A small electronics shop sells build-it-yourself kits to schools. Its technology teachers want a toy airliner that drives along the classroom floor: pupils aged ten and up build it in a lesson or two, then see a battery, a switch and a motor at work. It need not fly or steer. It should read as an airliner from across the room.

Finished toys stay at school and pass from class to class. They get leaned on, driven into door sills and left running against walls. Cells run flat and motors wear out, so both must be replaceable. Classrooms have white glue and small hand tools, but pupils may not solder. Use is indoors, dry and supervised.

This is a cheap product, and parts cost matters more than finish. The shop cuts thin flat sheet on its own laser and buys in the rest. It has no money for moulds and no paint room.

| Need | Target or limit |
|---|---|
| Volume | 300 kits a year |
| Storage tray, toy complete | 280 x 240 x 100 mm |
| Mass with cells | 260 g at most |
| Supply | 4.5 V, from household cells |
| Speed on a smooth floor | 0.3 m/s on fresh cells, 0.2 m/s at 3.6 V |
| Floor edges to cross | 2 mm |
| Hand leaning on the wing above the body | 50 N down |
| Front meets a sill | 25 N backward, low down |
| Sideways knock, low at the front or on the tail | 5 N |
| Changing cells | by hand, no tool |
| Changing the motor | without breaking a glued joint |
| Short circuit or jammed drive | current cut off unattended |

---

### What a classroom does to it

The hand on the wing sets the structure. If the toy stands on an axle and on one point 115 mm ahead of it, 50 N at the wing's rear edge, 30 mm ahead of the axle, puts 50 × 85/115 = 37 N on the wheels. At the front edge, 90 mm ahead, it puts 39 N on the nose support. The sill adds 25 N backward at the foot, and knocks add 5 N sideways. The wing begins ahead of the axle, so a push on its middle never lifts the nose.

### An airliner from flat sheet

The laser gives flat outlines, so the choice is between a solid stack of layers and an open frame of slotted plates. One fuselage side in 3 mm MDF covers about 57 cm² and weighs about 13 g. A 42 mm wide body stacked from it needs 14 layers, or 180 g, where two sides weigh 26 g. That takes the toy far past 260 g.

So I use two upright sides, joined by a level deck, a belly plate and the wing. MDF is cheap, cuts cleanly and takes white glue. Acrylic would not take that glue. All nine plates are 3 mm, so one sheet serves the whole kit.

The tabs that join the sides are 11.5 mm long with 0.5 mm lead-ins, in slots 0.2 mm larger each way. That play takes up scatter in board and laser, and leaves room for glue. The windows are engraved 0.3 mm deep. Cut through, they would leave only 3 mm of board under the roof edge.

### One motor for two wheels

The toy drives straight, so one double-shaft hobby gearmotor between the wheels is enough. A second one adds 30 g and takes the estimated 233 g to 263 g, over the limit. The gearmotor is bought complete, with 65 x 26 mm wheels that press on its flatted shaft ends.

From 4.5 V the 48:1 version turns at about 157 rpm unloaded. A 120:1 version would turn at 63 rpm, and at 204 mm a turn that is 0.21 m/s before any drag, which is too slow.

Motor, cells, fuse and leads total about 5.65 ohm. A stall draws 4.5/5.65 = 0.8 A and gives about 0.04 N·m, or 1.2 N at the tread.

### A ski instead of a nose wheel

A third wheel needs its own axle and another bought part. A ski comes free with the nose plate, at the price of drag. I put the centre of mass about 48 mm ahead of the axle, so the ski carries 48/115 = 42% of the weight, a little under 1 N, and the tyres 1.3 N. At a friction of 0.45 the ski drags with 0.4 N, against about 1 N of grip. That needs 0.4 N × 32.5 mm = 0.013 N·m and about 0.36 A. The speed is then about 0.36 m/s on fresh cells and 0.23 m/s at 3.6 V.

The front 15 mm of the ski rises at 15 degrees, so low edges slide under it. The leg above it is 12 mm wide measured level, 11.6 mm square to its edges. The sill gives 25 N × 24 mm over 3 × 11.6²/6 = 67 mm³, or 9 MPa. The hand gives about 15 MPa. Thin MDF breaks at some 20 MPa or more.

The nose plate half-laps the deck over 14.5 mm. A push backward bears slit root on slit root, without relying on glue. The ski's 39 N also pries the deck up with 39 × 30/14.5 = 81 N at the plate's rear edge, so the deck's front tabs sit right beside that point.

### Carrying the wheels

The tyres start 16 mm from the centre line and the sides stand at 18 mm, so the sides must stop ahead of the tyres. They begin at 36 mm, 3.5 mm clear. Behind that, the deck runs on as a boom 24.8 mm wide, lying on the gearbox and carrying the tail. Its rear tabs, 46 mm ahead of the axle, lead the wheel load into the sides.

This is the weakest place. If the boom worked alone, 37 N × 36 mm over 24.8 × 3²/6 = 37 mm³ would be 36 MPa, too much for MDF. The gearbox helps: it is 22.5 mm deep, and once its 0.2 mm of play is used up its front end bears on the belly plate. How the load divides has to be worked out and tested. If the boom takes over half, it needs a second layer of board on top.

Two motor plates key into notches in deck and belly plate, and clamp the gearbox with two M3 x 25 screws, one from each side. Each plate traps the other screw's nut, so both plates are the same piece.

### Where the cells can be reached

Three AA cells side by side are 43.5 mm wide, and there are 36 mm between the sides. They would also add about 35 g. Three AAA cells fit a 52 x 35 mm holder.

Above the deck, only 40 mm lie open between wing and nose plate on the centre line, too short to lay a 44 mm middle cell in flat, and the connectors need that room. So the holder is taped under the deck, ahead of the belly plate, and cells clip in from below. It also puts the heaviest bought item after the pair of wheels well forward, and the tyres still keep more than half the weight.

### Wiring without solder

A rocker switch snaps into the wing, where a child can reach it. Holder, motor and switch come with leads attached. Two keyed in-line connectors join them in the open cabin and are mated in the hand. Both sockets, 17 x 19 mm side by side, pass up through a 21 x 19 mm opening in the deck.

A resettable fuse sits at the holder's plus tag, ahead of all other wiring. At 23 °C it holds 0.4 A, just above the running current, and is sure to trip at 0.8 A. It holds less when warm, so a long run in a warm room has to be tested. No wire crosses a moving joint.

### Building and repairing

The holder is taped under the deck with its sockets passed up through it. Nose plate and fin are glued on, then one side, the belly plate, the other side and the wing. The motor's plug goes in first, then the gearmotor slides in from the rear. Motor plates and screws, switch, cells (the middle one first, past the ski) and wheels follow.

The motor plates stay unglued. To change a motor, pull the wheels, undo two screws, take off the motor plates, unplug it and slide it out. A drop of white glue locks each screw in its nut, and gives way as the screw is turned.

### Verdict on each target

- **Volume:** not shown yet. At 300 kits the plates need only laser time, and no tool, but the hours for 300 × 9 = 2,700 plates have to be worked out.
- **Tray:** met, at 252 x 215 x 85 mm over the switch's rocker, in 280 x 240 x 100 mm.
- **Mass:** an estimated 233 g without timer and cover. That leaves 27 g for the two and any second layer on the boom, which have yet to be weighed.
- **Supply:** met, with three AAA cells of 1.5 V.
- **Speed:** 0.36 and 0.23 m/s by calculation; to be tested.
- **2 mm edges:** to be tested. The ski's slope takes them, but climbing them takes about 0.7 N of the tyres' 1 N of grip, and the tyres' own climb about 0.85 N.
- **50 N on the wing:** to be tested, because of the boom and the prying at the deck's front.
- **25 N at the sill:** the leg holds, at 9 MPa of some 20; the lap is to be tested.
- **5 N sideways:** the fin's tab sees 5 × 22/15 = 7 MPa. The knock also twists the tail's 11.4 mm neck, and the nose plate relies on its glued lap; both are to be tested.
- **Cells by hand:** the open holder needs no tool as drawn; to be tried with its cover.
- **Motor change:** met for the frame, whose glued joints all stay whole; only the drops that lock the screws are broken and renewed.
- **Short or jam:** missed in part. A wiring short draws about 4.5/1.35 = 3.3 A and opens the fuse. A lasting stall on fresh cells draws 0.8 A, which only just reaches its trip current. At 3.6 V a stall draws only 0.64 A, and against a wall the tyres may slip at about 0.7 A. Neither is sure to trip it, so someone must switch the toy off. To end that, a timer behind the fuse must stop every run by itself and stay off until the switch is worked again. How long a stalled motor may run before it gets too hot has to be tested, and the timer adds cost and takes a little off the speed.
- **Cost:** not costed. Board, laser time and bought parts, timer and cover included, must be priced before release.
- **Building and looks:** open. Ten-year-olds have to build one within two lessons, drying of the glue included, and others have to name it from across the room.

The open holder lets children reach cells and contacts, so this supervised school kit may not pass as a toy under IEC 62115. Whether it must is to be settled with a test house before any sale. A paper clip can short cells there, ahead of the fuse, and burn a finger, so the holder needs a cover that comes off by hand; its room between the sides and its mass have to be worked out.

I accept one more trade-off: the unsealed board must stay dry, as it does in the brief's classrooms. How fast the ski's bare sole wears is still unknown; if a long run shows much wear, the sole needs a hard strip.

The model below still lacks the timer and the cover. I won't release the kit until it has both.

design.py (build123d, millimetres) builds the pieces and their assembly, and ends with product, the parts list, where each made piece names the folder of its shop programs. Its other words: bodies: what moves as one, the first standing still; joins: how the copies of a body hold; joints: a tree, each at 0 in the pose drawn; holds_by: the pair that keeps a setting, or hand, or load; flexible: thin and springy; stops: copies that meet at the end of a range; couples: gears, screws, belts and cables; rolls: how it runs on the floor; cables: drawn only; order: each copy with the way it comes from, and how far; show: about six seconds of the product at work; along: threaded on before the wire is fixed; yearly: how many are made in a year; spec: the ratings, loads, sizes and flows of such a product; turn: leaves its place by turning; drives: what moves each axis. Part 1 of 2:

FILE: design.py
"""MDF airplane car kit: slotted 3 mm plates, one gearmotor between two wheels, a switch in the wing.

X points to the nose, Y to the left wing tip, Z up; the origin is on the floor under the axle.
"""

import math

from build123d import *


# Board and joints
sheet = 3
slot_play = 0.2  # takes up the scatter of board and laser, and leaves room for white glue
lead_in = 0.5  # on tab tips and slit mouths
tab = 11.5
tab_pitch = 17.5
tab_proud = 6.5  # deck and belly tabs stand out of the sides

# Wheel: 65 x 26, for the flatted shaft of a TT gearmotor
wheel_r = 32.5
wheel_w = 26
track = 58
rim_r = 25
rim_flange = 1.2
barrel_r, barrel_in_r = 24, 22.8
spokes = 5
spoke_t = 2.5
boss_r, bore = 4.5, (5.3, 3.6)  # bore: across, and over the flats
tread_blocks = 20
tread_depth = 1
crowning, shoulder_r = 1.3, 4
wheel_angle = 9  # of the first spoke, up from the nose

# TT gearmotor, 48:1; X is measured from the axle
case_h, case_w, case_wall = 22.5, 18.8, 1.2
case_front = 26
neck_end, neck_w = 37.5, 17.2
bolt_x, bolt_pitch = 20, 17.5  # the TT gearmotor's two 3 mm cross holes
case_screw_x, case_screw_sunk = 23.8, 2
pip_d = 4
lug_x, lug_size = 31.5, (2, 5)
shaft_d, shaft_flats, shaft_tip, shaft_shoulder = 5.4, 3.7, 18.5, 10.5
pin_d, pin_x, pin_end = 2, 11.5, 8.8
core_end = 15  # half the steel core of the output shaft
play = 0.1  # of gears on pins, of shafts in bushes, and endwise
module, backlash = 0.5, 0.08
pinion_teeth, crown_teeth = 9, 28
crown_pinion_teeth, second_teeth = 14, 32
second_pinion_teeth, third_teeth = 16, 30
third_pinion_teeth, output_teeth = 10, 36
crown_level, second_level, third_level, output_level = (-4.4, -2.9), (-7, -4.8), (3.2, 5.2), (5.5, 7.7)
inner = case_w / 2 - case_wall

# 130 size DC motor, along its own Z from the front face
can_d, can_flats, can_len, can_wall = 20, 15, 20, 0.6
cap_len, cap_boss = 5, 2
nose_boss_d, nose_boss_len = 6, 1.6
stack_z, stack_len, stack_r = 6, 9, 6.4
commutator_r = 2
tag_x, tag_out, tag_w = 5.5, 10.5, 2
brush_z = can_len + cap_len / 2
strap_t, strap_w = 0.7, 8
vent_d, vent_z = 2, 2.5
crimp_w, crimp_len = 3, 2

# Levels
axle_z = wheel_r
deck_z = axle_z + case_h / 2  # the deck lies on the gearbox
deck_top = deck_z + sheet
belly_z = axle_z - case_h / 2 - slot_play - sheet  # the gearmotor slides in between deck and belly plate
wing_z = 77
wing_top = wing_z + sheet
side_y = 18  # inner faces of the sides

# Wing
half_span = 126
wing_lead = [(90.5, 21), (66, half_span)]
wing_trail = [(44, half_span), (37, 55), (29.5, 16)]
wing_radii = (20, 10, 6, 200, 60)  # at those five corners
switch_x = 63.5
wing_tabs = [switch_x - tab_pitch / 2, switch_x + tab_pitch / 2]

# Sides
side_rear = 36  # clear of the tyres
keel_z, chin_z = 8, 33.5
belly_front = [(79, keel_z), (84.5, chin_z)]
chin = [(140, chin_z), (151.5, 42.5)]
nose_tip, nose_r = (151.5, 59.5), 36
screen_foot = (132, 67.5)
screen_r = 18
rear_radii, belly_radii, chin_radii, tip_r = (3, 6), (10, 11), (15, 8), 4
roof_end = 116
belly_x = 57
belly_tabs = [belly_x - tab_pitch / 2, belly_x + tab_pitch / 2]
boom_tab_x = 46  # the deck's rear tabs take the wheels' load from the boom into the sides; under the wing
deck_tabs = [boom_tab_x, belly_tabs[1], 129.5]
window, window_pitch, window_z = 6.5, 12.7, 67.5
cockpit_x, cockpit_len = 119.5, 9
windows = 6  # the rear four lie under the wing
score_w, score_depth = 0.45, 0.3

# Nose plate: the sides' nose again, set forward, on a leg that ends in a ski
nose_ahead = 7
nose_plate_rear = (130.5, 76)
toe_x = 136
toe_len, toe_angle = 15, 15  # rides over edges of 3 mm
heel_x, heel_h = 110, 6
instep = (125.5, 10)  # the leg keeps its width down to the ski
ski_radii = (6, 2.5, 2.5, 25, 3)  # instep, heel above and below, sole, toe
leg_w, knee_r = 12, 10
lap_x = 145  # where its slit and the deck's meet

# Deck, tail and belly plate
deck_front = 150.5
boom_y = case_w / 2 + sheet
boom_taper_x, boom_r = -10, 40
edge_r = 2  # on corners that hands meet
tailplane = [(-36.5, 5.7), (-42, 22.5), (-51, 22.5), (-54, 0)]
fin_foot, fin_head, fin_h = (-53, -35.5), (-56.5, -44), 22
fin_tab_x, fin_tab = -45, 10
belly_ends = (4, 74)
lead_way, lead_way_at = (21, 19), (61.5, -5)  # opening in the deck that passes both sockets side by side

# Motor plates
plate_len, plate_tab = 17, 13
bolt_hole, nut_trap = 3.4, 5.7  # for M3 screws and ISO 4032 nuts

# Miniature rocker switch (KCD11)
bezel = (15, 10.5, 1.8)
switch_opening = (13.5, 8.5)
switch_depth = 10
rocker_r, rocker_w, rocker_tilt = 5.2, 6.6, 15
pivot_z, pivot_d, ledge = 0.5, 1.6, 2.5
blade_xs, blade_size, blade_end = (0, 4.5), (0.5, 2.6), 15

# Open holder for three AAA cells (IEC LR03), as school kits have; it hangs under the cabin, and the cells clip in from below
holder_x = 101
holder_len, holder_w, holder_h, holder_wall = 52, 35, 12.5, 1.5
cell_d, cell_len, cell_pip, cell_bay = 10.3, 44.3, 3.7, 10.6
cell_pitch, cell_z = 11.3, 6.3
clip_len, clip_h = 8, 2.4  # above the cell's axis; each lip reaches 0.35 over it
groove, groove_y = 1.4, 15.5  # in the base, for the minus lead
contact_t, tag_len = 0.3, 4.2
rivet_d, rivet_head = 2, (5, 0.4)
spring_len = holder_len - 2 * holder_wall - 2 * contact_t - rivet_head[1] - cell_len  # fitted; 8 when free
tape = (48, 24, 1)
holder_z = deck_z - tape[2]  # its base
cell_level = holder_z - cell_z
plus_tag = (holder_x - holder_len / 2 - contact_t, cell_pitch, cell_level + tag_len)
minus_tag = (holder_x + holder_len / 2 + contact_t, -cell_pitch, cell_level - tag_len)

# Leads, and the resettable fuse (MF-R040) that is spliced into the plus lead at the holder's tag
wire_d, bend_r = 1.2, 4
fuse_d, fuse_t, fuse_leg, fuse_len = 7.4, 3.1, 0.5, 12
sleeve_len, sleeve_t = 15, 0.5
fuse_at = (plus_tag[0] - bend_r - 1.5, plus_tag[1] - bend_r - sleeve_len / 2, plus_tag[2])

# In-line keyed connectors (JST RCY, two-way); they lie loose in the open cabin, and are mated in the hand
socket_x, socket_ys = 99, (-12.5, -2.5)  # their mouths: for the motor and for the switch
socket_len, socket_section = 19, (7, 4)
plug_nose, plug_key, plug_grip = (5.3, 2.6), 0.7, 0.05
plug_in, plug_head = 7, 6
pole_pitch, pole_w, wire_in = 2.5, 0.64, 3
pole_z = deck_top + socket_section[1] / 2

up = (Align.CENTER, Align.CENTER, Align.MIN)
down = (Align.CENTER, Align.CENTER, Align.MAX)


# Shared outlines


def corner(sketch, point):
    return sketch.vertices().sort_by_distance((*point, 0))[0]


def both_sides(half):
    """The corners of an outline that is symmetric about X."""
    return half + [(x, -y) for x, y in reversed(half) if y]


def tab_bar(width, reach):
    """A pair of tabs, out to reach on either side of X, with lead-ins."""
    with BuildSketch() as bar:
        Rectangle(width, 2 * reach)
        chamfer(bar.vertices(), lead_in)
    return bar.sketch


def slit(depth):
    """Half of a cross lap, from its root at the origin to its flared mouth at +X."""
    half = (sheet + slot_play) / 2
    with BuildSketch() as cut:
        Polygon(*both_sides([(depth + lead_in, half + 2 * lead_in), (depth - lead_in, half), (0, half)]), align=None)
    return cut.sketch


def flatted(d, flats):
    with BuildSketch() as section:
        Circle(d / 2)
        Rectangle(d + 1, flats, mode=Mode.INTERSECT)
    return section.sketch


def motor_plate_notches():
    with BuildSketch() as notches:
        with Locations((bolt_x, 0)), GridLocations(0, 2 * boom_y, 1, 2):
            Rectangle(plate_tab + slot_play, 2 * sheet + slot_play)
    return notches.sketch


def window_outlines(grow=0):
    """The cabin windows and the cockpit window, grown by so much all round."""
    with BuildSketch() as panes:
        with Locations(*[(cockpit_x - k * window_pitch, window_z) for k in range(1, windows + 1)]):
            Rectangle(window, window, align=(Align.MIN, Align.MIN))
        with BuildLine():
            frame = Polyline((cockpit_x, window_z + window), (cockpit_x, window_z), (cockpit_x + cockpit_len, window_z))
            RadiusArc(frame @ 0, frame @ 1, screen_r - sheet)
        make_face()
        if grow:
            offset(amount=grow, kind=Kind.INTERSECTION)
    return panes.sketch


def side_outline():
    with BuildSketch() as side:
        with BuildLine():
            Polyline((roof_end, wing_z), (side_rear, wing_z), (side_rear, keel_z), *belly_front, *chin, nose_tip)
            RadiusArc(nose_tip, screen_foot, -nose_r)
            TangentArc((roof_end, wing_z), screen_foot, tangent=(1, 0))
        make_face()
        for point, r in zip([(side_rear, wing_z), (side_rear, keel_z), *belly_front, *chin, nose_tip], (*rear_radii, *belly_radii, *chin_radii, tip_r)):
            fillet(corner(side, point), r)
        with Locations(*[(x, wing_z) for x in wing_tabs]):
            add(tab_bar(tab, sheet))
        with Locations(*[(x, deck_z + sheet / 2) for x in deck_tabs], *[(x, belly_z + sheet / 2) for x in belly_tabs]):
            Rectangle(tab + slot_play, sheet + slot_play, mode=Mode.SUBTRACT)
    return side.sketch


# Laser-cut plates


def make_wing():
    with BuildPart() as wing:
        with BuildSketch() as plan:
            Polygon(*both_sides(wing_lead + wing_trail), align=None)
            for (x, y), r in zip(wing_lead + wing_trail, wing_radii):
                fillet([corner(plan, (x, y)), corner(plan, (x, -y))], r)
            with Locations((switch_x, 0)):
                Rectangle(switch_opening[0], switch_opening[1] + slot_play, mode=Mode.SUBTRACT)
                with GridLocations(tab_pitch, 2 * side_y + sheet, 2, 2):
                    Rectangle(tab + slot_play, sheet + slot_play, mode=Mode.SUBTRACT)
        extrude(amount=sheet)
    return wing.part


def make_right_side():
    with BuildPart() as side:
        extrude(side_outline(), sheet, dir=(0, 0, 1))
        with BuildSketch(Plane.XY.offset(sheet)):
            add(window_outlines(score_w / 2))
            add(window_outlines(-score_w / 2), mode=Mode.SUBTRACT)
        extrude(amount=-score_depth, mode=Mode.SUBTRACT)
    return side.part


def make_left_side():
    with BuildPart() as side:
        mirror(make_right_side(), Plane.YZ)
    return side.part


def make_deck():
    """Cabin floor, tail boom and tailplane in one."""
    cabin = [(deck_front, side_y), (side_rear, side_y), (side_rear, boom_y), (boom_taper_x, boom_y)]
    with BuildPart() as deck:
        with BuildSketch() as plan:
            Polygon(*both_sides(cabin + tailplane), align=None)
            for (x, y), r in zip([cabin[0], *cabin[2:], *tailplane[1:3]], (edge_r, edge_r, boom_r, edge_r / 2, edge_r)):
                fillet([corner(plan, (x, y)), corner(plan, (x, -y))], r)
            with Locations(*[(x, 0) for x in deck_tabs]):
                add(tab_bar(tab, side_y + sheet + tab_proud))
            add(motor_plate_notches(), mode=Mode.SUBTRACT)
            with Locations((lap_x, 0)):
                add(slit(deck_front - lap_x), mode=Mode.SUBTRACT)
            with Locations((fin_tab_x, 0)):
                Rectangle(fin_tab + slot_play, sheet + slot_play, mode=Mode.SUBTRACT)
            with Locations(lead_way_at):
                RectangleRounded(*lead_way, sheet / 2, mode=Mode.SUBTRACT)
        extrude(amount=sheet)
    return deck.part


def make_belly_plate():
    rear, front = belly_ends
    half = [(front, side_y), (side_rear, side_y), (side_rear, boom_y), (rear, boom_y)]
    with BuildPart() as belly:
        with BuildSketch() as plan:
            Polygon(*both_sides(half), align=None)
            for (x, y), r in zip([half[0], *half[2:]], (edge_r, edge_r, 2 * edge_r)):
                fillet([corner(plan, (x, y)), corner(plan, (x, -y))], r)
            with Locations(*[(x, 0) for x in belly_tabs]):
                add(tab_bar(tab, side_y + sheet + tab_proud))
            add(motor_plate_notches(), mode=Mode.SUBTRACT)
        extrude(amount=sheet)
    return belly.part


def make_nose_plate():
    """Its leg ends in the ski on which the nose slides."""
    rear = nose_plate_rear[0]
    chin_low, chin_high, tip, foot = [(x + nose_ahead, z) for x, z in (*chin, nose_tip, screen_foot)]
    slope = (chin_high[1] - chin_low[1]) / (chin_high[0] - chin_low[0])
    knee = (rear + leg_w, chin_low[1] - slope * (chin_low[0] - rear - leg_w))
    toe = (toe_x, toe_len * math.tan(math.radians(toe_angle)))
    behind_knee = (rear, knee[1])
    ski = [instep, (heel_x, heel_h), (heel_x, 0), (toe_x - toe_len, 0), toe]
    with BuildPart() as nose:
        with BuildSketch() as plate:
            with BuildLine():
                Polyline(nose_plate_rear, behind_knee, *ski, knee, chin_high, tip)
                RadiusArc(tip, foot, -nose_r)
                RadiusArc(foot, nose_plate_rear, -2 * screen_r)
            make_face()
            for point, r in zip((behind_knee, *ski, knee, chin_high, tip, nose_plate_rear), (knee_r, *ski_radii, knee_r, chin_radii[1], tip_r, edge_r / 2)):
                fillet(corner(plate, point), r)
            with Locations((lap_x, deck_z + sheet / 2)):
                add(slit(lap_x - rear), rotation=180, mode=Mode.SUBTRACT)
        extrude(amount=sheet)
    return nose.part


def make_fin():
    head = [(x, fin_h) for x in reversed(fin_head)]
    with BuildPart() as fin:
        with BuildSketch() as plate:
            Polygon(*[(x, 0) for x in fin_foot], *head, align=None)
            fillet([corner(plate, point) for point in head], edge_r / 2)
            with Locations((fin_tab_x, 0)):
                add(tab_bar(fin_tab, sheet))
        extrude(amount=sheet)
    return fin.part


def make_motor_plate():
    """Used either way up: a screw's head bears on it, and it traps the nut of the other screw."""
    with BuildPart() as plate:
        with BuildSketch():
            Rectangle(plate_len, case_h)
            add(tab_bar(plate_tab, case_h / 2 + sheet))
            with Locations((0, bolt_pitch / 2)):
                Circle(bolt_hole / 2, mode=Mode.SUBTRACT)
            with Locations((0, -bolt_pitch / 2)):
                RegularPolygon(nut_trap / 2, 6, major_radius=False, mode=Mode.SUBTRACT)
            with Locations((pin_x - bolt_x, 0)):
                Circle(pip_d / 2 + 0.5, mode=Mode.SUBTRACT)
        extrude(amount=sheet)
    return plate.part


# Bought wheel; its own Z points outward from the middle of the tyre


def make_hub():
    face = wheel_w / 2
    boss_end = shaft_shoulder - track / 2
    lip = face - rim_flange
    with BuildPart() as hub:
        with BuildSketch(Plane.XZ):
            Polygon((barrel_in_r + 0.5, -face), (rim_r, -face), (rim_r, -lip), (barrel_r, -lip), (barrel_r, lip), (rim_r, lip), (rim_r, face),
                    (barrel_in_r, face), (barrel_in_r, face - 1), (barrel_in_r - 1.3, face - 1), (barrel_in_r - 1.3, face - 3), (barrel_in_r, face - 3),
                    (barrel_in_r, 0.5 - face), align=None)
        revolve(axis=Axis.Z)
        with BuildSketch(mode=Mode.PRIVATE) as opening:
            with BuildLine():
                left, right = [Vector(barrel_r, 0).rotate(Axis.Z, a) for a in (4.5, 360 / spokes - 4.5)]
                Polyline(left, Vector(6.5, 0).rotate(Axis.Z, 180 / spokes), right, (left + right) * 0.8, close=True)
            make_face()
            fillet(corner(opening, (0, 0)), 6.5)
        with BuildSketch(Plane.XY.offset(face - 0.5)):
            Circle(barrel_in_r + 0.3)
            with PolarLocations(0, spokes):
                add(opening.sketch, mode=Mode.SUBTRACT)
        extrude(amount=-spoke_t - 0.5)
        with Locations((0, 0, face - 1)):
            Cylinder(9, 5, align=down)
            Cylinder(boss_r, face - 1 - boss_end, align=down)
        with Locations((0, 0, face - spoke_t)), PolarLocations(barrel_r / 2 + 1, spokes):
            Box(barrel_r - 3, 1.2, 7, align=down)
            Cylinder(1.4, 7, align=down)  # ejector boss on each rib
        with Locations((0, 0, face - 0.5)):
            Cone(6.5, 7.8, 2.5, align=down, mode=Mode.SUBTRACT)
            with PolarLocations(14, spokes):
                Cylinder(0.6, 0.6, align=down, mode=Mode.SUBTRACT)
        with Locations((0, 0, face - 3)):
            Cylinder(4, 1.2, align=up)
        with BuildSketch(Plane.XY.offset(boss_end)):
            add(flatted(*bore))
        extrude(amount=shaft_tip - shaft_shoulder + 1, mode=Mode.SUBTRACT)
        chamfer(hub.faces().sort_by(Axis.Z)[0].inner_wires()[0].edges(), 0.3)
    return hub.part


def make_tyre():
    face = wheel_w / 2
    lip = face - rim_flange
    base = wheel_r - tread_depth
    rows = [(0.5, 6.3, 35), (7.3, face + 1, 10)]  # each row of blocks: from, to, slant of its cross grooves
    with BuildPart() as tread:
        with BuildSketch(Plane.XZ) as band:
            Polygon(*both_sides([(wheel_r, 4), (wheel_r - crowning, face - 0.3), (base - 4.5, face - 0.3), (base - 1.5, face - 5)]), align=None)
            fillet([corner(band, (wheel_r - crowning, s * face)) for s in (1, -1)], shoulder_r)
            with Locations(*[(wheel_r, z) for z in (0, rows[0][1] + 0.5, -rows[0][1] - 0.5)]):
                Rectangle(10, 1, mode=Mode.SUBTRACT)
        revolve(axis=Axis.Z)
        with BuildPart(mode=Mode.PRIVATE) as grooves:
            with BuildSketch(Plane.YZ.offset(base - 6)):
                for (z0, z1, slant), shift in zip(rows, (-2, 2)):
                    run = (z1 - z0 + 1) * math.tan(math.radians(slant))
                    for s in (1, -1):
                        Polygon(*[(shift - 1, s * (z0 - 0.3)), (shift + 1, s * (z0 - 0.3)), (shift + 1 + run, s * (z1 + 0.3)), (shift - 1 + run, s * (z1 + 0.3))][::s], align=None)
            extrude(amount=9)
        with PolarLocations(0, tread_blocks, start_angle=180 / tread_blocks):
            add(grooves.part, mode=Mode.SUBTRACT)
    with BuildPart() as tyre:
        with BuildSketch(Plane.XZ) as carcass:
            Polygon(*both_sides([(base, 4), (base - crowning, face), (rim_r, face), (rim_r, lip), (barrel_r, lip), (barrel_r, lip - 2), (base - 3.5, lip - 2), (base - 2, 4)]), align=None)
            fillet([corner(carcass, (base - crowning, s * face)) for s in (1, -1)], shoulder_r)
        revolve(axis=Axis.Z)
        add(tread.part)
    return tyre.part


# Bought gearmotor; case and gears have their own Z along the axle; between the wheels


def gear(teeth, shift=0):
    """Involute teeth of 20 degrees, the first one on +X."""
    angle = math.radians(20)
    pitch = module * teeth / 2
    base, root, tip = pitch * math.cos(angle), pitch - (1.25 - shift) * module, pitch + (0.9 + shift) * module
    start = max(base, root - 0.05)

    def flank(r, side):
        roll = math.acos(min(base / r, 1))
        a = (math.pi / 2 + 2 * shift * math.tan(angle) - backlash / module / 2) / teeth + math.tan(angle) - angle - math.tan(roll) + roll
        return r * math.cos(a), side * r * math.sin(a)

    with BuildSketch() as tooth:
        with BuildLine():
            for side in (1, -1):
                ThreePointArc(*[flank(r, side) for r in (start, (start + tip) / 2, tip)])
            Line(flank(tip, 1), flank(tip, -1))
            Polyline(flank(start, 1), (0, 0), flank(start, -1))
        make_face()
    with BuildSketch() as wheel:
        Circle(root)
        with PolarLocations(0, teeth):
            add(tooth.sketch)
    return wheel.sketch


def case_half():
    """What the two halves share, from the seam up."""
    half = case_w / 2
    with BuildPart() as case:
        with BuildSketch() as outline:
            with Locations((-case_h / 2, 0)):
                Rectangle(case_h / 2 + case_front, case_h, align=(Align.MIN, Align.CENTER))
            fillet(outline.vertices().group_by(Axis.X)[0], 4.5)
        extrude(amount=half)
        fillet(case.edges().group_by(Axis.Z)[-1], 0.4)
        with BuildSketch():
            offset(outline.sketch, -case_wall)
            with Locations(((bolt_x + case_front) / 2, 0)), GridLocations(0, bolt_pitch + 1, 1, 2):
                RectangleRounded(11, 6, 2.5, mode=Mode.SUBTRACT)
        extrude(amount=inner, mode=Mode.SUBTRACT)
        with BuildSketch(Plane.YZ.offset(case_front)):  # neck round the motor
            add(flatted(case_h - 0.2, neck_w))
            add(flatted(can_d, can_flats), mode=Mode.SUBTRACT)
            split(bisect_by=Plane.XZ, keep=Keep.BOTTOM)
        extrude(amount=neck_end - case_front)
        with Locations((lug_x, 0, neck_w / 2)):
            Box(*lug_size, 1.8, align=up)
        with BuildSketch():  # eye
            with Locations((-case_h / 2 - 2.5, 0)):
                Rectangle(5, 5)
                Circle(1.4, mode=Mode.SUBTRACT)
        extrude(amount=1.25)
        with Locations((case_front, 0, 0)):
            Cylinder(nose_boss_d / 2, 4, rotation=(0, 90, 0), mode=Mode.SUBTRACT)
        Cylinder((shaft_d + play) / 2, half, align=up, mode=Mode.SUBTRACT)
        with Locations((pin_x, 0)):
            Cylinder(pin_d / 2, pin_end, align=up, mode=Mode.SUBTRACT)
        for x, d in ((bolt_x, 3.1), (case_screw_x, 2)):
            with Locations((x, 0)), GridLocations(0, bolt_pitch, 1, 2):
                Cylinder(d / 2, half, align=up, mode=Mode.SUBTRACT)
        with Locations((case_screw_x, 0, half)), GridLocations(0, bolt_pitch - 6.5, 1, 2):  # a third, blind hole beside each pair
            Cylinder(1, case_wall - 0.4, align=down, mode=Mode.SUBTRACT)
    return case.part


def make_gear_case():
    with BuildPart() as case:
        add(case_half())
        with Locations((pin_x, 0, case_w / 2)):
            Cylinder(pip_d / 2, 1.8, align=up)
    return case.part


def make_gear_cover():
    with BuildPart() as cover:
        add(case_half())
        with Locations((case_screw_x, 0, case_w / 2)), GridLocations(0, bolt_pitch, 1, 2):
            Cylinder(1.7, case_screw_sunk, align=down, mode=Mode.SUBTRACT)
    return cover.part


def make_case_screw():
    with BuildPart() as screw:
        Cylinder(1.6, 1.4, align=up)
        fillet(screw.edges().sort_by(Axis.Z)[-1], 0.6)
        Cylinder(1, 14, align=down)
        with Locations((0, 0, 0.6)), PolarLocations(0, 2, angular_range=180):
            Box(1.8, 0.5, 1, align=up, mode=Mode.SUBTRACT)
    return screw.part


def make_crown_gear():
    low, high = crown_level
    rim = module * crown_teeth / 2 + 0.8
    with BuildPart() as tooth:
        with BuildSketch(Plane.YZ.offset(rim - 0.95)):
            Polygon((-0.56, high), (0.56, high), (0.14, high + 1.1), (-0.14, high + 1.1), align=None)
        extrude(amount=0.9)
    with BuildPart() as crown:
        with BuildSketch(Plane.XY.offset(play - inner)):
            add(gear(crown_pinion_teeth, 0.2))
        extrude(amount=low + inner - play)
        with Locations((0, 0, low)):
            Cylinder(rim, high - low, align=up)
            Cylinder(2, third_level[0] - play - low, align=up)
        with PolarLocations(0, crown_teeth):
            add(tooth.part)
        Cylinder((pin_d + play) / 2, case_w, mode=Mode.SUBTRACT)
    return crown.part


def make_second_gear():
    low, high = second_level
    top = output_level[0] - play
    with BuildPart() as second:
        with BuildSketch(Plane.XY.offset(low)):
            add(gear(second_teeth, -0.2))
        extrude(amount=high - low)
        with Locations((0, 0, low)):
            Cylinder(2.5, top - low, align=up)
        with BuildSketch(Plane.XY.offset(top)):
            add(gear(second_pinion_teeth))
        extrude(amount=-2.8)
        Cylinder((pin_d + play) / 2, case_w, mode=Mode.SUBTRACT)
    return second.part


def make_third_gear():
    low, high = third_level
    with BuildPart() as third:
        with BuildSketch(Plane.XY.offset(low)):
            add(gear(third_teeth))
        extrude(amount=high - low)
        with BuildSketch(Plane.XY.offset(high)):
            add(gear(third_pinion_teeth, 0.4))
        extrude(amount=inner - play - high)
        Cylinder((pin_d + play) / 2, case_w, mode=Mode.SUBTRACT)
    return third.part


def make_shaft_end():
    """One end of the output shaft, with its thrust collar and the flats that drive the wheel."""
    collar = play - second_level[0]
    with BuildPart() as end:
        with Locations((0, 0, collar)):
            Cylinder(3.5, inner - play - collar, align=up)
            Cylinder(shaft_d / 2, shaft_tip - collar, align=up)
        chamfer(end.edges().sort_by(Axis.Z)[-1], 0.4)
        with Locations((0, 0, shaft_shoulder)), GridLocations(0, shaft_flats + 2, 1, 2):
            Box(shaft_d, 2, shaft_tip, align=up, mode=Mode.SUBTRACT)
        Cylinder(pin_d / 2, 2 * shaft_tip, mode=Mode.SUBTRACT)
    return end.part


def make_output_gear():
    low, high = output_level
    with BuildPart() as output:
        with BuildSketch(Plane.XY.offset(low)):
            add(gear(output_teeth, -0.4))
            Circle(pin_d / 2, mode=Mode.SUBTRACT)
        extrude(amount=high - low)
        add(make_shaft_end())
    return output.part


def steel_pin(half_len):
    with BuildPart() as pin:
        Cylinder(pin_d / 2, 2 * half_len)
        chamfer(pin.edges().filter_by(GeomType.CIRCLE), 0.2)
    return pin.part


def make_gear_pin():
    return steel_pin(pin_end)


def make_shaft_core():
    """Knurled where the output gear and the shaft end sit on it; drawn plain"""
    return steel_pin(core_end)


def make_motor_can():
    with BuildPart() as can:
        extrude(flatted(can_d, can_flats), can_len)
        fillet(can.edges().group_by(Axis.Z)[0], 0.6)
        with BuildSketch(Plane.XY.offset(can_wall)):
            add(flatted(can_d - 2 * can_wall, can_flats - 2 * can_wall))
        extrude(amount=can_len, mode=Mode.SUBTRACT)
        Cylinder(nose_boss_d / 2, nose_boss_len, align=down)  # holds the front bush
        Cylinder((pin_d + play) / 2, can_len, mode=Mode.SUBTRACT)
        with Locations((0, 0, vent_z)):
            Cylinder(vent_d / 2, 2 * can_d, rotation=(0, 90, 0), mode=Mode.SUBTRACT)
        with Locations((0, 0, can_len)):  # notches where the can is crimped to the end cap
            Box(2 * can_d, crimp_w, crimp_len, align=down, mode=Mode.SUBTRACT)
    return can.part


def make_magnet():
    with BuildPart() as magnet:
        with BuildSketch(Plane.XY.offset(stack_z - 2)):
            Circle(can_d / 2 - can_wall)
            Circle(stack_r + 0.4, mode=Mode.SUBTRACT)
            Rectangle(can_d, 11, align=(Align.MIN, Align.CENTER), mode=Mode.INTERSECT)
        extrude(amount=stack_len + 4)
    return magnet.part


def make_brush():
    """Ends outside as the solder tag; it presses on the commutator, but is drawn just clear of it"""
    with BuildPart() as brush:
        with BuildSketch():
            path = [(tag_x, -tag_out), (tag_x, -5), (commutator_r + 0.2, -1.5), (commutator_r + 0.2, 1.5)]
            Polygon(*[(x + 0.15, y) for x, y in path], *[(x - 0.15, y) for x, y in reversed(path)], align=None)
        extrude(amount=tag_w / 2, both=True)
        with Locations((tag_x, 1.2 - tag_out, 0)):
            Cylinder(0.5, 1, rotation=(0, 90, 0), mode=Mode.SUBTRACT)
    return brush.part


def make_end_cap():
    with BuildPart() as cap:
        with BuildSketch(Plane.XY.offset(can_len)):
            add(flatted(can_d, can_flats))
        extrude(amount=cap_len)
        fillet(cap.edges().group_by(Axis.Z)[-1], 0.8)
        with BuildSketch(Plane.XY.offset(can_len)):
            add(flatted(can_d - 3, can_flats - 3))
        extrude(amount=cap_len - 1, mode=Mode.SUBTRACT)
        with Locations((0, 0, can_len + cap_len)):
            Cylinder(5, cap_boss, align=up)  # holds the rear bush
            Cylinder((pin_d + play) / 2, 2 * cap_len, mode=Mode.SUBTRACT)
        with Locations((0, -can_flats / 2, brush_z)), GridLocations(2 * tag_x, 0, 2, 1):
            Box(0.3, 5, tag_w, mode=Mode.SUBTRACT)
        with Locations((0, 0, can_len)), GridLocations(can_d, 0, 2, 1):  # grooves for the crimps
            Box(2 * can_wall, crimp_w, cap_len, align=up, mode=Mode.SUBTRACT)
    return cap.part


def make_rotor():
    """Steel shaft, three-pole stack and copper commutator, drawn as one"""
    with BuildPart() as rotor:
        with BuildSketch(Plane.XY.offset(stack_z)):
            Circle(stack_r)
            Circle(stack_r - 1, mode=Mode.SUBTRACT)
            with PolarLocations(stack_r, 3, start_angle=60):
                Rectangle(4, 2, mode=Mode.SUBTRACT)
            with PolarLocations(stack_r / 2 - 0.3, 3):
                Rectangle(stack_r - 0.6, 2)
            Circle(2)
        extrude(amount=stack_len)
        with Locations((0, 0, -9)):
            Cylinder(pin_d / 2, 38, align=up)
        with Locations((0, 0, can_wall + play)):
            Cylinder(1.6, 1.5, align=up)  # thrust washer
        with Locations((0, 0, can_len + cap_len - 1 - play)):
            Cylinder(commutator_r, 5, align=down)
    return rotor.part


def make_winding():
    """A coil on each pole, linked at the commutator end."""
    with BuildPart() as coil:
        with BuildSketch(Plane.YZ.offset(2)):
            with Locations((0, stack_z + stack_len / 2)):
                RectangleRounded(5, stack_len + 4, 2)
                Rectangle(2, stack_len, mode=Mode.SUBTRACT)
        extrude(amount=2.7)
    with BuildPart() as winding:
        with BuildSketch(Plane.XY.offset(stack_z + stack_len + 0.5)):
            Circle(2.6)
            Circle(pin_d / 2, mode=Mode.SUBTRACT)
        extrude(amount=1)
        with PolarLocations(0, 3):
            add(coil.part)
    return winding.part


def make_pinion():
    with BuildPart() as pinion:
        with BuildSketch(Plane.XY.offset(-8.5)):
            add(gear(pinion_teeth))
            Circle(pin_d / 2, mode=Mode.SUBTRACT)
        extrude(amount=4)
    return pinion.part


def make_strap():
    """Holds the motor in the neck, hooked on the two lugs."""
    hook, back = lug_x - case_front, can_len + cap_len + cap_boss
    with BuildPart() as strap:
        with BuildSketch(Plane.YZ):
            RectangleRounded(neck_w + 2 * strap_t, 2 * (back + strap_t), 3 + strap_t)
            RectangleRounded(neck_w, 2 * back, 3, mode=Mode.SUBTRACT)
            split(bisect_by=Plane.ZX.offset(hook - 3))
        extrude(amount=strap_w / 2, both=True)
        with Locations((0, 0, hook)):
            Box(lug_size[1], 2 * case_w, lug_size[0], mode=Mode.SUBTRACT)
        with Locations((0, 0, back)):
            Cylinder(2, 4, mode=Mode.SUBTRACT)
    return strap.part


# Bought switch; the top of the wing is its own z = 0


def make_switch_housing():
    length, width = switch_opening
    with BuildPart() as housing:
        Box(*bezel, align=up)
        chamfer(housing.edges().group_by(Axis.Z)[-1], 0.6)
        Box(length - 2, width, switch_depth, align=down)
        with BuildSketch(Plane.XZ):  # snap wings
            edge = length / 2
            Polygon((edge, 0), (edge - 0.4, 0), (edge - 0.4, -sheet), (edge, -sheet - 0.7), (edge - 1, -8), (edge - 1, -9.5), (edge + 0.4, -sheet - 0.5), (edge, -sheet), align=None)
            mirror(about=Plane.YZ)
        extrude(amount=2, both=True)
        with Locations((0, 0, pivot_z - ledge)):
            Box(2 * rocker_r + 0.3, rocker_w + 0.3, 10, align=up, mode=Mode.SUBTRACT)
            Box(5, rocker_w + 0.3, 5, align=down, mode=Mode.SUBTRACT)
        with Locations((0, 0, pivot_z)):
            Cylinder((pivot_d + play) / 2, width - 0.2, rotation=(90, 0, 0), mode=Mode.SUBTRACT)
        with Locations(*[(x, 0, -switch_depth) for x in blade_xs]):
            Box(*blade_size, 2, align=up, mode=Mode.SUBTRACT)
    return housing.part


def make_rocker():
    """About its pivot, midway between off and on."""
    tilt = math.radians(rocker_tilt)
    keel = ledge / math.cos(tilt)
    with BuildPart() as rocker:
        with BuildSketch(Plane.XZ):
            with BuildLine():
                Polyline((-6, 3.8), (-6, 6 * math.tan(tilt) - keel), (0, -keel), (6, 6 * math.tan(tilt) - keel), (6, 3.8))
                ThreePointArc((6, 3.8), (0, 2.6), (-6, 3.8))
            make_face()
            Circle(rocker_r, mode=Mode.INTERSECT)
        extrude(amount=rocker_w / 2, both=True)
        Cylinder(pivot_d / 2, switch_opening[1] - 0.4, rotation=(90, 0, 0))
    return rocker.part


def make_switch_blade():
    with BuildPart() as blade:
        with Locations((0, 0, -blade_end)):
            Box(*blade_size, blade_end - switch_depth + 2, align=up)
        with Locations((0, 0, 1.5 - blade_end)):
            Cylinder(0.6, 1, rotation=(0, 90, 0), mode=Mode.SUBTRACT)
    return blade.part


# Bought battery holder, cells, plugs and fasteners


def make_holder():
    room = holder_len - 2 * holder_wall
    beside_clips = (room - clip_len) / 2
    with BuildPart() as holder:
        Box(holder_len, holder_w, holder_h, align=up)
        fillet(holder.edges().filter_by(Axis.Z), 1)
        with Locations((0, 0, cell_z + (cell_bay - cell_d) / 2)), GridLocations(0, cell_pitch, 1, 3):
            Cylinder(cell_bay / 2, room, rotation=(0, 90, 0), mode=Mode.SUBTRACT)
        with Locations((0, 0, cell_z)), GridLocations(0, cell_pitch, 1, 3):
            Cylinder(rivet_d / 2, holder_len, rotation=(0, 90, 0), mode=Mode.SUBTRACT)
        for floor, width in ((cell_z, holder_w), (cell_z - 3.5, 2 * cell_pitch)):  # leaves a clip on both sides of each cell
            with Locations((0, 0, floor)), GridLocations(beside_clips + clip_len, 0, 2, 1):
                Box(beside_clips, width, holder_h, align=up, mode=Mode.SUBTRACT)
        with Locations((0, 0, cell_z + clip_h)):
            Box(room, holder_w, holder_h, align=up, mode=Mode.SUBTRACT)
        with Locations((0, groove_y, 0)):
            Box(holder_len, groove, groove, align=up, mode=Mode.SUBTRACT)
    return holder.part


def contact_rivet():
    """Through a wall of the holder toward +X; its inner head meets a cell's plus or carries a spring."""
    head_r, head_h = rivet_head[0] / 2, rivet_head[1]
    with BuildPart() as rivet:
        with BuildSketch():
            Polygon((-contact_t - head_h, 0), (holder_wall + contact_t, 0), (holder_wall + contact_t, 1.5), (holder_wall, 1.5), (holder_wall, rivet_d / 2),
                    (0, rivet_d / 2), (0, 3.4), (-contact_t, 3.4), (-contact_t, head_r), (-contact_t - head_h, head_r), align=None)
        revolve(axis=Axis.X)
    return rivet.part


def make_holder_link():
    """Joins two cells in series at an end wall."""
    with BuildPart() as link:
        with BuildSketch(Plane.YZ):
            Rectangle(cell_pitch, 4)
        extrude(amount=-contact_t)
        with GridLocations(0, cell_pitch, 1, 2):
            add(contact_rivet())
    return link.part


def make_holder_terminal():
    """A contact with the tag for its lead outside; plus and minus lie at opposite ends of the holder."""
    with BuildPart() as terminal:
        with BuildSketch(Plane.YZ.offset(holder_wall)):
            SlotCenterPoint((0, tag_len / 2), (0, 0), 3.2)
        extrude(amount=contact_t)
        add(contact_rivet())
    return terminal.part


def make_holder_spring():
    """A conical coil whose first turn is crimped round the rivet's head; drawn as its envelope at the fitted length"""
    seat_r, seat_h = rivet_head[0] / 2, rivet_head[1]
    with BuildPart() as spring:
        with BuildSketch(Plane.XZ):
            Polygon((seat_r, 0), (seat_r + 0.5, 0), (seat_r + 0.5, seat_h), (2, spring_len), (1.5, spring_len), (seat_r, seat_h), align=None)
        revolve(axis=Axis.Z)
    return spring.part


def make_cell():
    with BuildPart() as cell:
        Cylinder(cell_d / 2, cell_len - 1.2, align=up)
        fillet(cell.edges().filter_by(GeomType.CIRCLE), 0.5)
        Cylinder(cell_pip / 2, cell_len, align=up)
    return cell.part


def make_tape():
    with BuildPart() as pad:
        Box(*tape, align=up)
    return pad.part


def plug_section(grow=0):
    """Two cut corners key it."""
    with BuildSketch() as section:
        Rectangle(plug_nose[0] + grow, plug_nose[1] + grow)
        chamfer(section.vertices().group_by(Axis.Y)[-1], plug_key)
    return section.sketch


def make_socket():
    """From its mouth along Z; housing and shrouded pins are drawn as one"""
    with BuildPart() as socket:
        with BuildSketch():
            RectangleRounded(*socket_section, 0.5)
        extrude(amount=socket_len)
        extrude(plug_section(), plug_in, dir=(0, 0, 1), mode=Mode.SUBTRACT)
        chamfer(socket.faces().sort_by(Axis.Z)[0].inner_wires()[0].edges(), 0.3)
        with Locations((0, 0, plug_in)), GridLocations(pole_pitch, 0, 2, 1):
            Box(pole_w, pole_w, plug_in - 2, align=down)
        with Locations((0, 0, socket_len)), GridLocations(pole_pitch, 0, 2, 1):
            Cylinder(wire_d / 2 + play, wire_in, align=down, mode=Mode.SUBTRACT)
    return socket.part


def make_plug():
    """From its shoulder along Z; housing and crimped contacts are drawn as one"""
    with BuildPart() as plug:
        extrude(plug_section(plug_grip), plug_in, dir=(0, 0, 1))
        chamfer(plug.edges().group_by(Axis.Z)[-1], 0.3)
        with BuildSketch():
            RectangleRounded(*socket_section, 0.5)
        extrude(amount=-plug_head)
        with Locations((0, 0, plug_in)), GridLocations(pole_pitch, 0, 2, 1):
            Box(pole_w, pole_w, plug_in - 1, align=down, mode=Mode.SUBTRACT)
        with Locations((0, 0, -plug_head)), GridLocations(pole_pitch, 0, 2, 1):
            Cylinder(wire_d / 2 + play, wire_in, align=up, mode=Mode.SUBTRACT)
    return plug.part


def make_fuse():
    """A disc whose legs are bent out in line, along Y."""
    with BuildPart() as fuse:
        Cylinder(fuse_d / 2, fuse_t)
        fillet(fuse.edges().filter_by(GeomType.CIRCLE), 1)
        Cylinder(fuse_leg / 2, fuse_len, rotation=(90, 0, 0))
    return fuse.part


def make_fuse_sleeve():
    """Heat-shrink over the fuse and both of its solder joints."""
    half = [(sleeve_len / 2, wire_d, wire_d), (fuse_d / 2, fuse_d, fuse_t)]
    stations = half + [(-y, width, height) for y, width, height in reversed(half)]
    with BuildPart() as sleeve:
        for wall, mode in ((sleeve_t, Mode.ADD), (0, Mode.SUBTRACT)):
            for y, width, height in stations:
                with BuildSketch(Plane.XZ.offset(y)):
                    RectangleRounded(width + 2 * wall, height + 2 * wall, 0.5 + wall)
            loft(ruled=True, mode=mode)
    return sleeve.part


def make_screw():
    """ISO 7380 M3 x 25."""
    with BuildPart() as screw:
        with BuildSketch(Plane.XZ):
            with BuildLine():
                Polyline((1.15, 1.65), (0, 1.65), (0, -25), (1.15, -25), (1.5, -24.65), (1.5, 0), (2.85, 0), (2.85, 0.25))
                RadiusArc((2.85, 0.25), (1.15, 1.65), -3)
            make_face()
        revolve(axis=Axis.Z)
        with BuildSketch(Plane.XY.offset(1.65)):
            RegularPolygon(1, 6, major_radius=False)
        extrude(amount=-1.1, mode=Mode.SUBTRACT)
    return screw.part


def make_nut():
    """ISO 4032 M3."""
    with BuildPart() as nut:
        with BuildSketch():
            RegularPolygon(2.75, 6, major_radius=False)
            Circle(1.5, mode=Mode.SUBTRACT)
        extrude(amount=2.4)
    return nut.part


# Places


def facing_right(x=0, y=0, z=0):
    """A piece's own X toward the nose, its own Y up and its own Z toward the right wing tip."""
    return Location((x, y, z), (90, 0, 0))


def facing_left(x=0, y=0, z=0):
    """The same, turned over about X."""
    return Location((x, y, z), (-90, 0, 0))


def meshed(angle, teeth, mate_teeth, toward):
    """The angle of a gear that lies in the direction toward from one at the given angle, with its teeth in the gaps."""
    return toward + 180 + 180 / mate_teeth - (angle - toward) * teeth / mate_teeth

third_angle = meshed(wheel_angle, output_teeth, third_pinion_teeth, 0)
second_angle = meshed(third_angle, third_teeth, second_pinion_teeth, 180)
crown_angle = meshed(second_angle, second_teeth, crown_pinion_teeth, 0)
rotor_angle = 90 + 180 / pinion_teeth + crown_angle * crown_teeth / pinion_teeth

if __name__ == "__main__":
    gearbox = facing_right(z=axle_z)
    layshaft = facing_right(pin_x, 0, axle_z)
    right_end = gearbox * Rot(0, 0, wheel_angle)
    left_end = right_end * Rot(180, 0, 0)
    wheels = [end * Pos(0, 0, track / 2) for end in (right_end, left_end)]
    motor = Location((case_front, 0, axle_z), (0, 90, 0))
    armature = motor * Rot(0, 0, rotor_angle)
    plates = [facing_right(bolt_x, -case_w / 2, axle_z), facing_left(bolt_x, case_w / 2, axle_z)]
    switch = Pos(switch_x, 0, wing_top)
    cells = Pos(holder_x, 0, cell_level)
    wall = holder_len / 2 - holder_wall
    end_walls = [cells * Rot(0, a, 0) * Pos(wall, 0, 0) for a in (0, 180)]  # front, rear
    links = [place * Pos(0, s * cell_pitch / 2, 0) for place, s in zip(end_walls, (1, -1))]
    terminals = [place * Pos(0, s * cell_pitch, 0) * Rot(180, 0, 0) for place, s in zip(end_walls, (-1, 1))]  # minus, plus
    springs = [end_walls[k % 2] * Location((-contact_t, (k - 1) * cell_pitch, 0), (0, -90, 0)) for k in range(3)]
    sockets = [Location((socket_x, y, pole_z), (90, 90, 0)) for y in socket_ys]

    motor_plate, screw, nut, hub, tyre = make_motor_plate(), make_screw(), make_nut(), make_hub(), make_tyre()
    case_screw, magnet, brush, blade = make_case_screw(), make_magnet(), make_brush(), make_switch_blade()
    link, terminal, spring, cell = make_holder_link(), make_holder_terminal(), make_holder_spring(), make_cell()
    socket, plug = make_socket(), make_plug()

    assembly = Compound(children=[
        Pos(0, 0, deck_z) * make_deck(),  # Deck-1
        Pos(0, 0, belly_z) * make_belly_plate(),  # Belly plate-1
        facing_right(y=-side_y) * make_right_side(),  # Right side-1
        facing_left(y=side_y) * Rot(0, 0, 180) * make_left_side(),  # Left side-1
        Pos(0, 0, wing_z) * make_wing(),  # Wing-1
        facing_right(y=sheet / 2) * make_nose_plate(),  # Nose plate-1
        facing_right(0, sheet / 2, deck_top) * make_fin(),  # Fin-1
        *[place * motor_plate for place in plates],  # Motor plate
        *[place * Pos(0, bolt_pitch / 2, sheet) * screw for place in plates],  # Screw
        *[place * Pos(0, -bolt_pitch / 2, 0) * nut for place in plates],  # Nut
        *[place * hub for place in wheels],  # Hub
        *[place * tyre for place in wheels],  # Tyre
        gearbox * make_gear_case(),  # Gear case-1
        facing_left(z=axle_z) * make_gear_cover(),  # Gear cover-1
        *[facing_left(case_screw_x, case_w / 2 - case_screw_sunk, axle_z + s * bolt_pitch / 2) * case_screw for s in (1, -1)],  # Case screw
        right_end * make_output_gear(),  # Output gear-1
        left_end * make_shaft_end(),  # Shaft end-1
        right_end * make_shaft_core(),  # Shaft core-1
        layshaft * make_gear_pin(),  # Gear pin-1
        layshaft * Rot(0, 0, third_angle) * make_third_gear(),  # Third gear-1
        gearbox * Rot(0, 0, second_angle) * make_second_gear(),  # Second gear-1
        layshaft * Rot(0, 0, crown_angle) * make_crown_gear(),  # Crown gear-1
        armature * make_pinion(),  # Pinion-1
        armature * make_rotor(),  # Rotor-1
        armature * make_winding(),  # Winding-1
        motor * make_motor_can(),  # Motor can-1
        *[motor * Rot(0, 0, a) * magnet for a in (0, 180)],  # Magnet
        motor * make_end_cap(),  # End cap-1
        *[motor * Pos(0, 0, brush_z) * Rot(0, a, 0) * brush for a in (0, 180)],  # Brush
        motor * make_strap(),  # Strap-1
        switch * make_switch_housing(),  # Switch housing-1
        switch * Pos(0, 0, pivot_z) * Rot(0, rocker_tilt, 0) * make_rocker(),  # Rocker-1
        *[switch * Pos(x, 0, 0) * blade for x in blade_xs],  # Switch blade
        Pos(holder_x, 0, holder_z) * make_tape(),  # Tape-1
        Location((holder_x, 0, holder_z), (180, 0, 0)) * make_holder(),  # Holder-1
        *[place * link for place in links],  # Holder link
        *[place * terminal for place in terminals],  # Holder terminal
        *[place * spring for place in springs],  # Holder spring
        *[place * Pos(0, 0, spring_len) * cell for place in springs],  # Cell
        *[place * socket for place in sockets],  # Socket
        *[place * plug for place in sockets],  # Plug
        Pos(fuse_at) * make_fuse(),  # Fuse-1
        Pos(fuse_at) * make_fuse_sleeve(),  # Fuse sleeve-1
    ])


def cut(folder):
    return {"folder": folder, "material": "MDF", "finish": "MDF"}


def part_of(unit, material, finish, grams):
    return {"bought": unit, "material": material, "finish": finish, "grams": grams}


def copies(name, count):
    return [f"{name}-{k + 1}" for k in range(count)]


def wire(colour, *way):
    return {"d": wire_d, "finish": f"{colour} plastic", "through": [["airframe", point, heading] for point, heading in way]}


gearmotor = "TT gearmotor 3-6 V, double shaft, 48:1 gearbox"
hobby_wheel = "hobby wheel 65 x 26 for TT gearmotor"
rocker_switch = "rocker switch KCD11 15 x 10, on-off, 3 A"
battery_holder = "battery holder 3 x AAA, 4.5 V, with leads"
sleeved_fuse = "resettable PTC fuse MF-R040 in heat-shrink, holds 0.4 A, trips at 0.8 A"

fore, aft, leftward, rightward, upward, downward = (1, 0, 0), (-1, 0, 0), (0, 1, 0), (0, -1, 0), (0, 0, 1), (0, 0, -1)
motor_poles, switch_poles = [(y - pole_pitch / 2, y + pole_pitch / 2) for y in socket_ys]
plug_tail, socket_tail = socket_x - plug_head, socket_x + socket_len
plug_middle = socket_x + (plug_in - plug_head) / 2
motor_tag = (case_front + brush_z + tag_w / 2, 0.6 - tag_out)
blade_z = wing_top - blade_end + 1.5
fuse_x, fuse_y, fuse_z = fuse_at
fused_y, minus_y, minus_z = fuse_y - sleeve_len / 2 - bend_r, motor_poles[0], holder_z - groove / 2
way_x, way_y = lead_way_at
riser_x = fuse_x - 2 * bend_r  # where the holder's leads come up through the deck
arch_z = pole_z + 2 * bend_r + 1  # they pass over the sockets and turn back into them
coil_x, coil_r, coil_z = 52, 12, 65  # slack of the motor's leads, under the wing
fold_x = 53  # slack of the switch's leads
cell_end = holder_len / 2 - holder_wall - contact_t - spring_len  # from the holder's middle to a cell's minus end
cell_tilt = 16  # at which a cell's plus end clears the holder's end wall


def over_to_socket(y, z, arch_y, pole):
    """From under the deck, up through its opening and round into a socket's tail."""
    loop_r = math.hypot(pole - arch_y, arch_z - pole_z) / 2
    return [((riser_x + bend_r, y, z), aft), ((riser_x, y, z + bend_r), upward), ((riser_x + 3 * bend_r, arch_y, arch_z), fore), ((socket_tail, arch_y, arch_z), fore),
            ((socket_tail + loop_r, (arch_y + pole) / 2, (arch_z + pole_z) / 2), (0, pole - arch_y, pole_z - arch_z)),
            ((socket_tail, pole, pole_z), aft), ((socket_tail - wire_in, pole, pole_z), aft)]


def into_plug(pole):
    return [((plug_tail, pole, pole_z), fore), ((plug_tail + wire_in, pole, pole_z), fore)]


def motor_lead(colour, tag_z, out, pole):
    """Up through the deck and once round under the wing; out: how far it lies outside the other lead."""
    (x, y), r = motor_tag, coil_r + out
    rise, far, low = 5 + out, y + coil_r + r, pole_z + 1.5 * out
    return wire(colour, ((x, y, tag_z), fore), ((x + rise, y, tag_z + rise), upward), ((x + rise, y, coil_z - 5), upward), ((x, y, coil_z + out), aft),
                ((coil_x - r, y + r, coil_z - 4), (0, 1, -0.4)), ((coil_x, far, low + 3), (1, 0, -0.4)), ((coil_x + 10, far, low), fore), *into_plug(pole))


def switch_lead(x, out, pole):
    """Aft from its blade, and folded back under itself."""
    y, r = blade_size[1] / 2 + bend_r + out, 5
    return wire("red", ((x, blade_size[1] / 2, blade_z), leftward), ((x - bend_r - out, y, blade_z), aft), ((fold_x, y, blade_z), aft),
                ((fold_x - r, y, blade_z - r), downward), ((fold_x, y, blade_z - 2 * r), fore), ((switch_x + 2 * r, pole + 3, blade_z - 2 * r), (1, -0.2, -0.1)), *into_plug(pole))


product = {
    "name": "MDF airplane car kit",
    "yearly": 300,
    "pieces": {
        "Deck": cut("deck"),
        "Belly plate": cut("belly_plate"),
        "Right side": cut("right_side"),
        "Left side": cut("left_side"),
        "Wing": cut("wing"),
        "Nose plate": cut("nose_plate"),
        "Fin": cut("fin"),
        "Motor plate": cut("motor_plate"),
        "Screw": {"bought": "ISO7380 M3x25", "finish": "zinc steel"},  # finger-tight, and locked in its nut by a drop of white glue
        "Nut": {"bought": "ISO4032 M3"},
        "Hub": part_of(hobby_wheel, "ABS", "#f0b400 plastic", 13),
        "Tyre": part_of(hobby_wheel, "rubber NR", "black rubber", 21),
        "Gear case": part_of(gearmotor, "ABS", "#f5c400 plastic", 3.4),
        "Gear cover": part_of(gearmotor, "ABS", "#f5c400 plastic", 3.4),
        "Case screw": part_of(gearmotor, "cold-heading steel C10C", "zinc steel", 0.4),
        "Output gear": part_of(gearmotor, "acetal (POM)", "white plastic", 1),
        "Shaft end": part_of(gearmotor, "acetal (POM)", "white plastic", 0.3),
        "Shaft core": part_of(gearmotor, "steel C45", "steel", 0.7),
        "Gear pin": part_of(gearmotor, "steel C45", "steel", 0.4),
        "Third gear": part_of(gearmotor, "acetal (POM)", "white plastic", 0.6),
        "Second gear": part_of(gearmotor, "acetal (POM)", "white plastic", 0.9),
        "Crown gear": part_of(gearmotor, "acetal (POM)", "white plastic", 0.7),
        "Pinion": part_of(gearmotor, "acetal (POM)", "white plastic", 0.1),
        "Rotor": part_of(gearmotor, "electrical steel M400-50A", "steel", 4),
        "Winding": part_of(gearmotor, "copper", "copper", 2.1),
        "Motor can": part_of(gearmotor, "steel DC01", "zinc steel", 6),
        "Magnet": part_of(gearmotor, "ferrite", "dark grey plastic", 2),
        "End cap": part_of(gearmotor, "PA6", "white plastic", 0.9),
        "Brush": part_of(gearmotor, "phosphor bronze", "brass", 0.07),
        "Strap": part_of(gearmotor, "PVC", "clear", 0.5),
        "Switch housing": part_of(rocker_switch, "PA6", "black plastic", 1.4),
        "Rocker": part_of(rocker_switch, "PA6", "#d01c3c plastic", 0.4),
        "Switch blade": part_of(rocker_switch, "brass C260", "brass", 0.07),
        "Tape": part_of("double-sided foam tape 48 x 24 x 1", "foam", "white plastic", 0.2),
        "Holder": part_of(battery_holder, "ABS", "black plastic", 6),
        "Holder link": part_of(battery_holder, "steel DC01", "nickel", 0.4),
        "Holder terminal": part_of(battery_holder, "brass C260", "nickel", 0.3),
        "Holder spring": {**part_of(battery_holder, "spring steel", "nickel", 0.2), "flexible": True},
        "Cell": {"bought": "CELL AAA", "grams": 11.5},
        "Socket": part_of("JST RCY in-line socket SYR-02T with contacts, 2-way, 3 A", "PA6", "red plastic", 0.5),
        "Plug": part_of("JST RCY in-line plug SYP-02T-1 with contacts, 2-way, 3 A", "PA6", "red plastic", 0.3),
        "Fuse": part_of(sleeved_fuse, "conductive polymer", "#d8a020 plastic", 0.3),
        "Fuse sleeve": part_of(sleeved_fuse, "polyolefin", "black plastic", 0.1),
    },
    "bodies": {
        "airframe": ["Deck-1"],
        "wheels": ["Output gear-1", "Shaft end-1", "Shaft core-1", *copies("Hub", 2), *copies("Tyre", 2)],
        "third gear": ["Third gear-1"],
        "second gear": ["Second gear-1"],
        "crown gear": ["Crown gear-1"],
        "rotor": ["Rotor-1", "Pinion-1", "Winding-1"],
        "rocker": ["Rocker-1"],
    },
    "joins": [
        # White glue on tabs and shoulders. The motor plates stay dry, so that the gearmotor can be changed.
        *[[side, plate, "glue"] for side in ("Right side-1", "Left side-1") for plate in ("Deck-1", "Belly plate-1", "Wing-1")],
        ["Nose plate-1", "Deck-1", "glue"],
        ["Fin-1", "Deck-1", "glue"],
        ["Hub-1", "Output gear-1", "press"],
        ["Hub-2", "Shaft end-1", "press"],
        ["Switch housing-1", "Wing-1", "snap"],
        ["Tape-1", "Deck-1", "glue"],  # the tape sticks by itself on both faces
        ["Holder-1", "Tape-1", "glue"],
        *[[spring, contact, "crimp"] for spring, contact in zip(copies("Holder spring", 3), ("Holder terminal-1", "Holder link-2", "Holder link-1"))],
        *[[cell, "Holder-1", "snap"] for cell in copies("Cell", 3)],
        *[[socket, "Deck-1", "rests"] for socket in copies("Socket", 2)],
        *[[plug, socket, "press"] for plug, socket in zip(copies("Plug", 2), copies("Socket", 2))],  # held by its contacts
    ],
    "joints": [
        {"name": "axle", "type": "hinge", "on": "airframe", "moves": "wheels", "at": [0, 0, axle_z], "axis": leftward},
        {"name": "third gear", "type": "hinge", "on": "airframe", "moves": "third gear", "at": [pin_x, 0, axle_z], "axis": leftward},
        {"name": "second gear", "type": "hinge", "on": "airframe", "moves": "second gear", "at": [0, 0, axle_z], "axis": leftward},
        {"name": "crown gear", "type": "hinge", "on": "airframe", "moves": "crown gear", "at": [pin_x, 0, axle_z], "axis": leftward},
        {"name": "rotor", "type": "hinge", "on": "airframe", "moves": "rotor", "at": [case_front, 0, axle_z], "axis": fore},
        {"name": "switch", "type": "hinge", "on": "airframe", "moves": "rocker", "at": [switch_x, 0, wing_top + pivot_z], "axis": rightward,
         "range": [0, 2 * rocker_tilt], "holds_by": ["Rocker-1", "Switch housing-1"]},  # by the switch's own over-centre spring, which isn't drawn
    ],
    "stops": [{"joint": "switch", "at": angle, "between": ["Rocker-1", "Switch housing-1"]} for angle in (0, 2 * rocker_tilt)],
    # 36/10 x 30/16 x 32/14 x 28/9 = 48
    "couples": [
        {"follows": "third gear", "drive": "axle", "ratio": -output_teeth / third_pinion_teeth, "between": ["Third gear-1", "Output gear-1"]},
        {"follows": "second gear", "drive": "third gear", "ratio": -third_teeth / second_pinion_teeth, "between": ["Second gear-1", "Third gear-1"]},
        {"follows": "crown gear", "drive": "second gear", "ratio": -second_teeth / crown_pinion_teeth, "between": ["Crown gear-1", "Second gear-1"]},
        {"follows": "rotor", "drive": "crown gear", "ratio": -crown_teeth / pinion_teeth, "between": ["Pinion-1", "Crown gear-1"]},
    ],
    # The motor has 4.3 ohm and gives 0.062 N m for each ampere over 0.15; cells, fuse and leads add 1.35 ohm.
    # From 4.5 V: 157 rpm without load, and 0.8 A and 0.04 N m (1.2 N at the tread) stalled, of which the motor can keep up half.
    # The ski bears 0.9 N and drags with 0.4 N (0.013 N m, 0.36 A): the motor sees 4 V and the toy runs at 0.36 m/s; at 1.2 V a cell, 3.1 V and 0.23 m/s.
    # The toe climbs an edge with 0.7 N; the tyres bear 1.3 N and grip with 1 N.
    "drives": [{"joint": "axle", "by": ["Motor can-1", "Rotor-1"], "rated": 0.02, "peak": 0.039, "speed": 940, "brake": False}],
    "rolls": {"along": fore, "wheels": [["axle", "Tyre-1"], ["axle", "Tyre-2"]], "driven_by": "axle"},
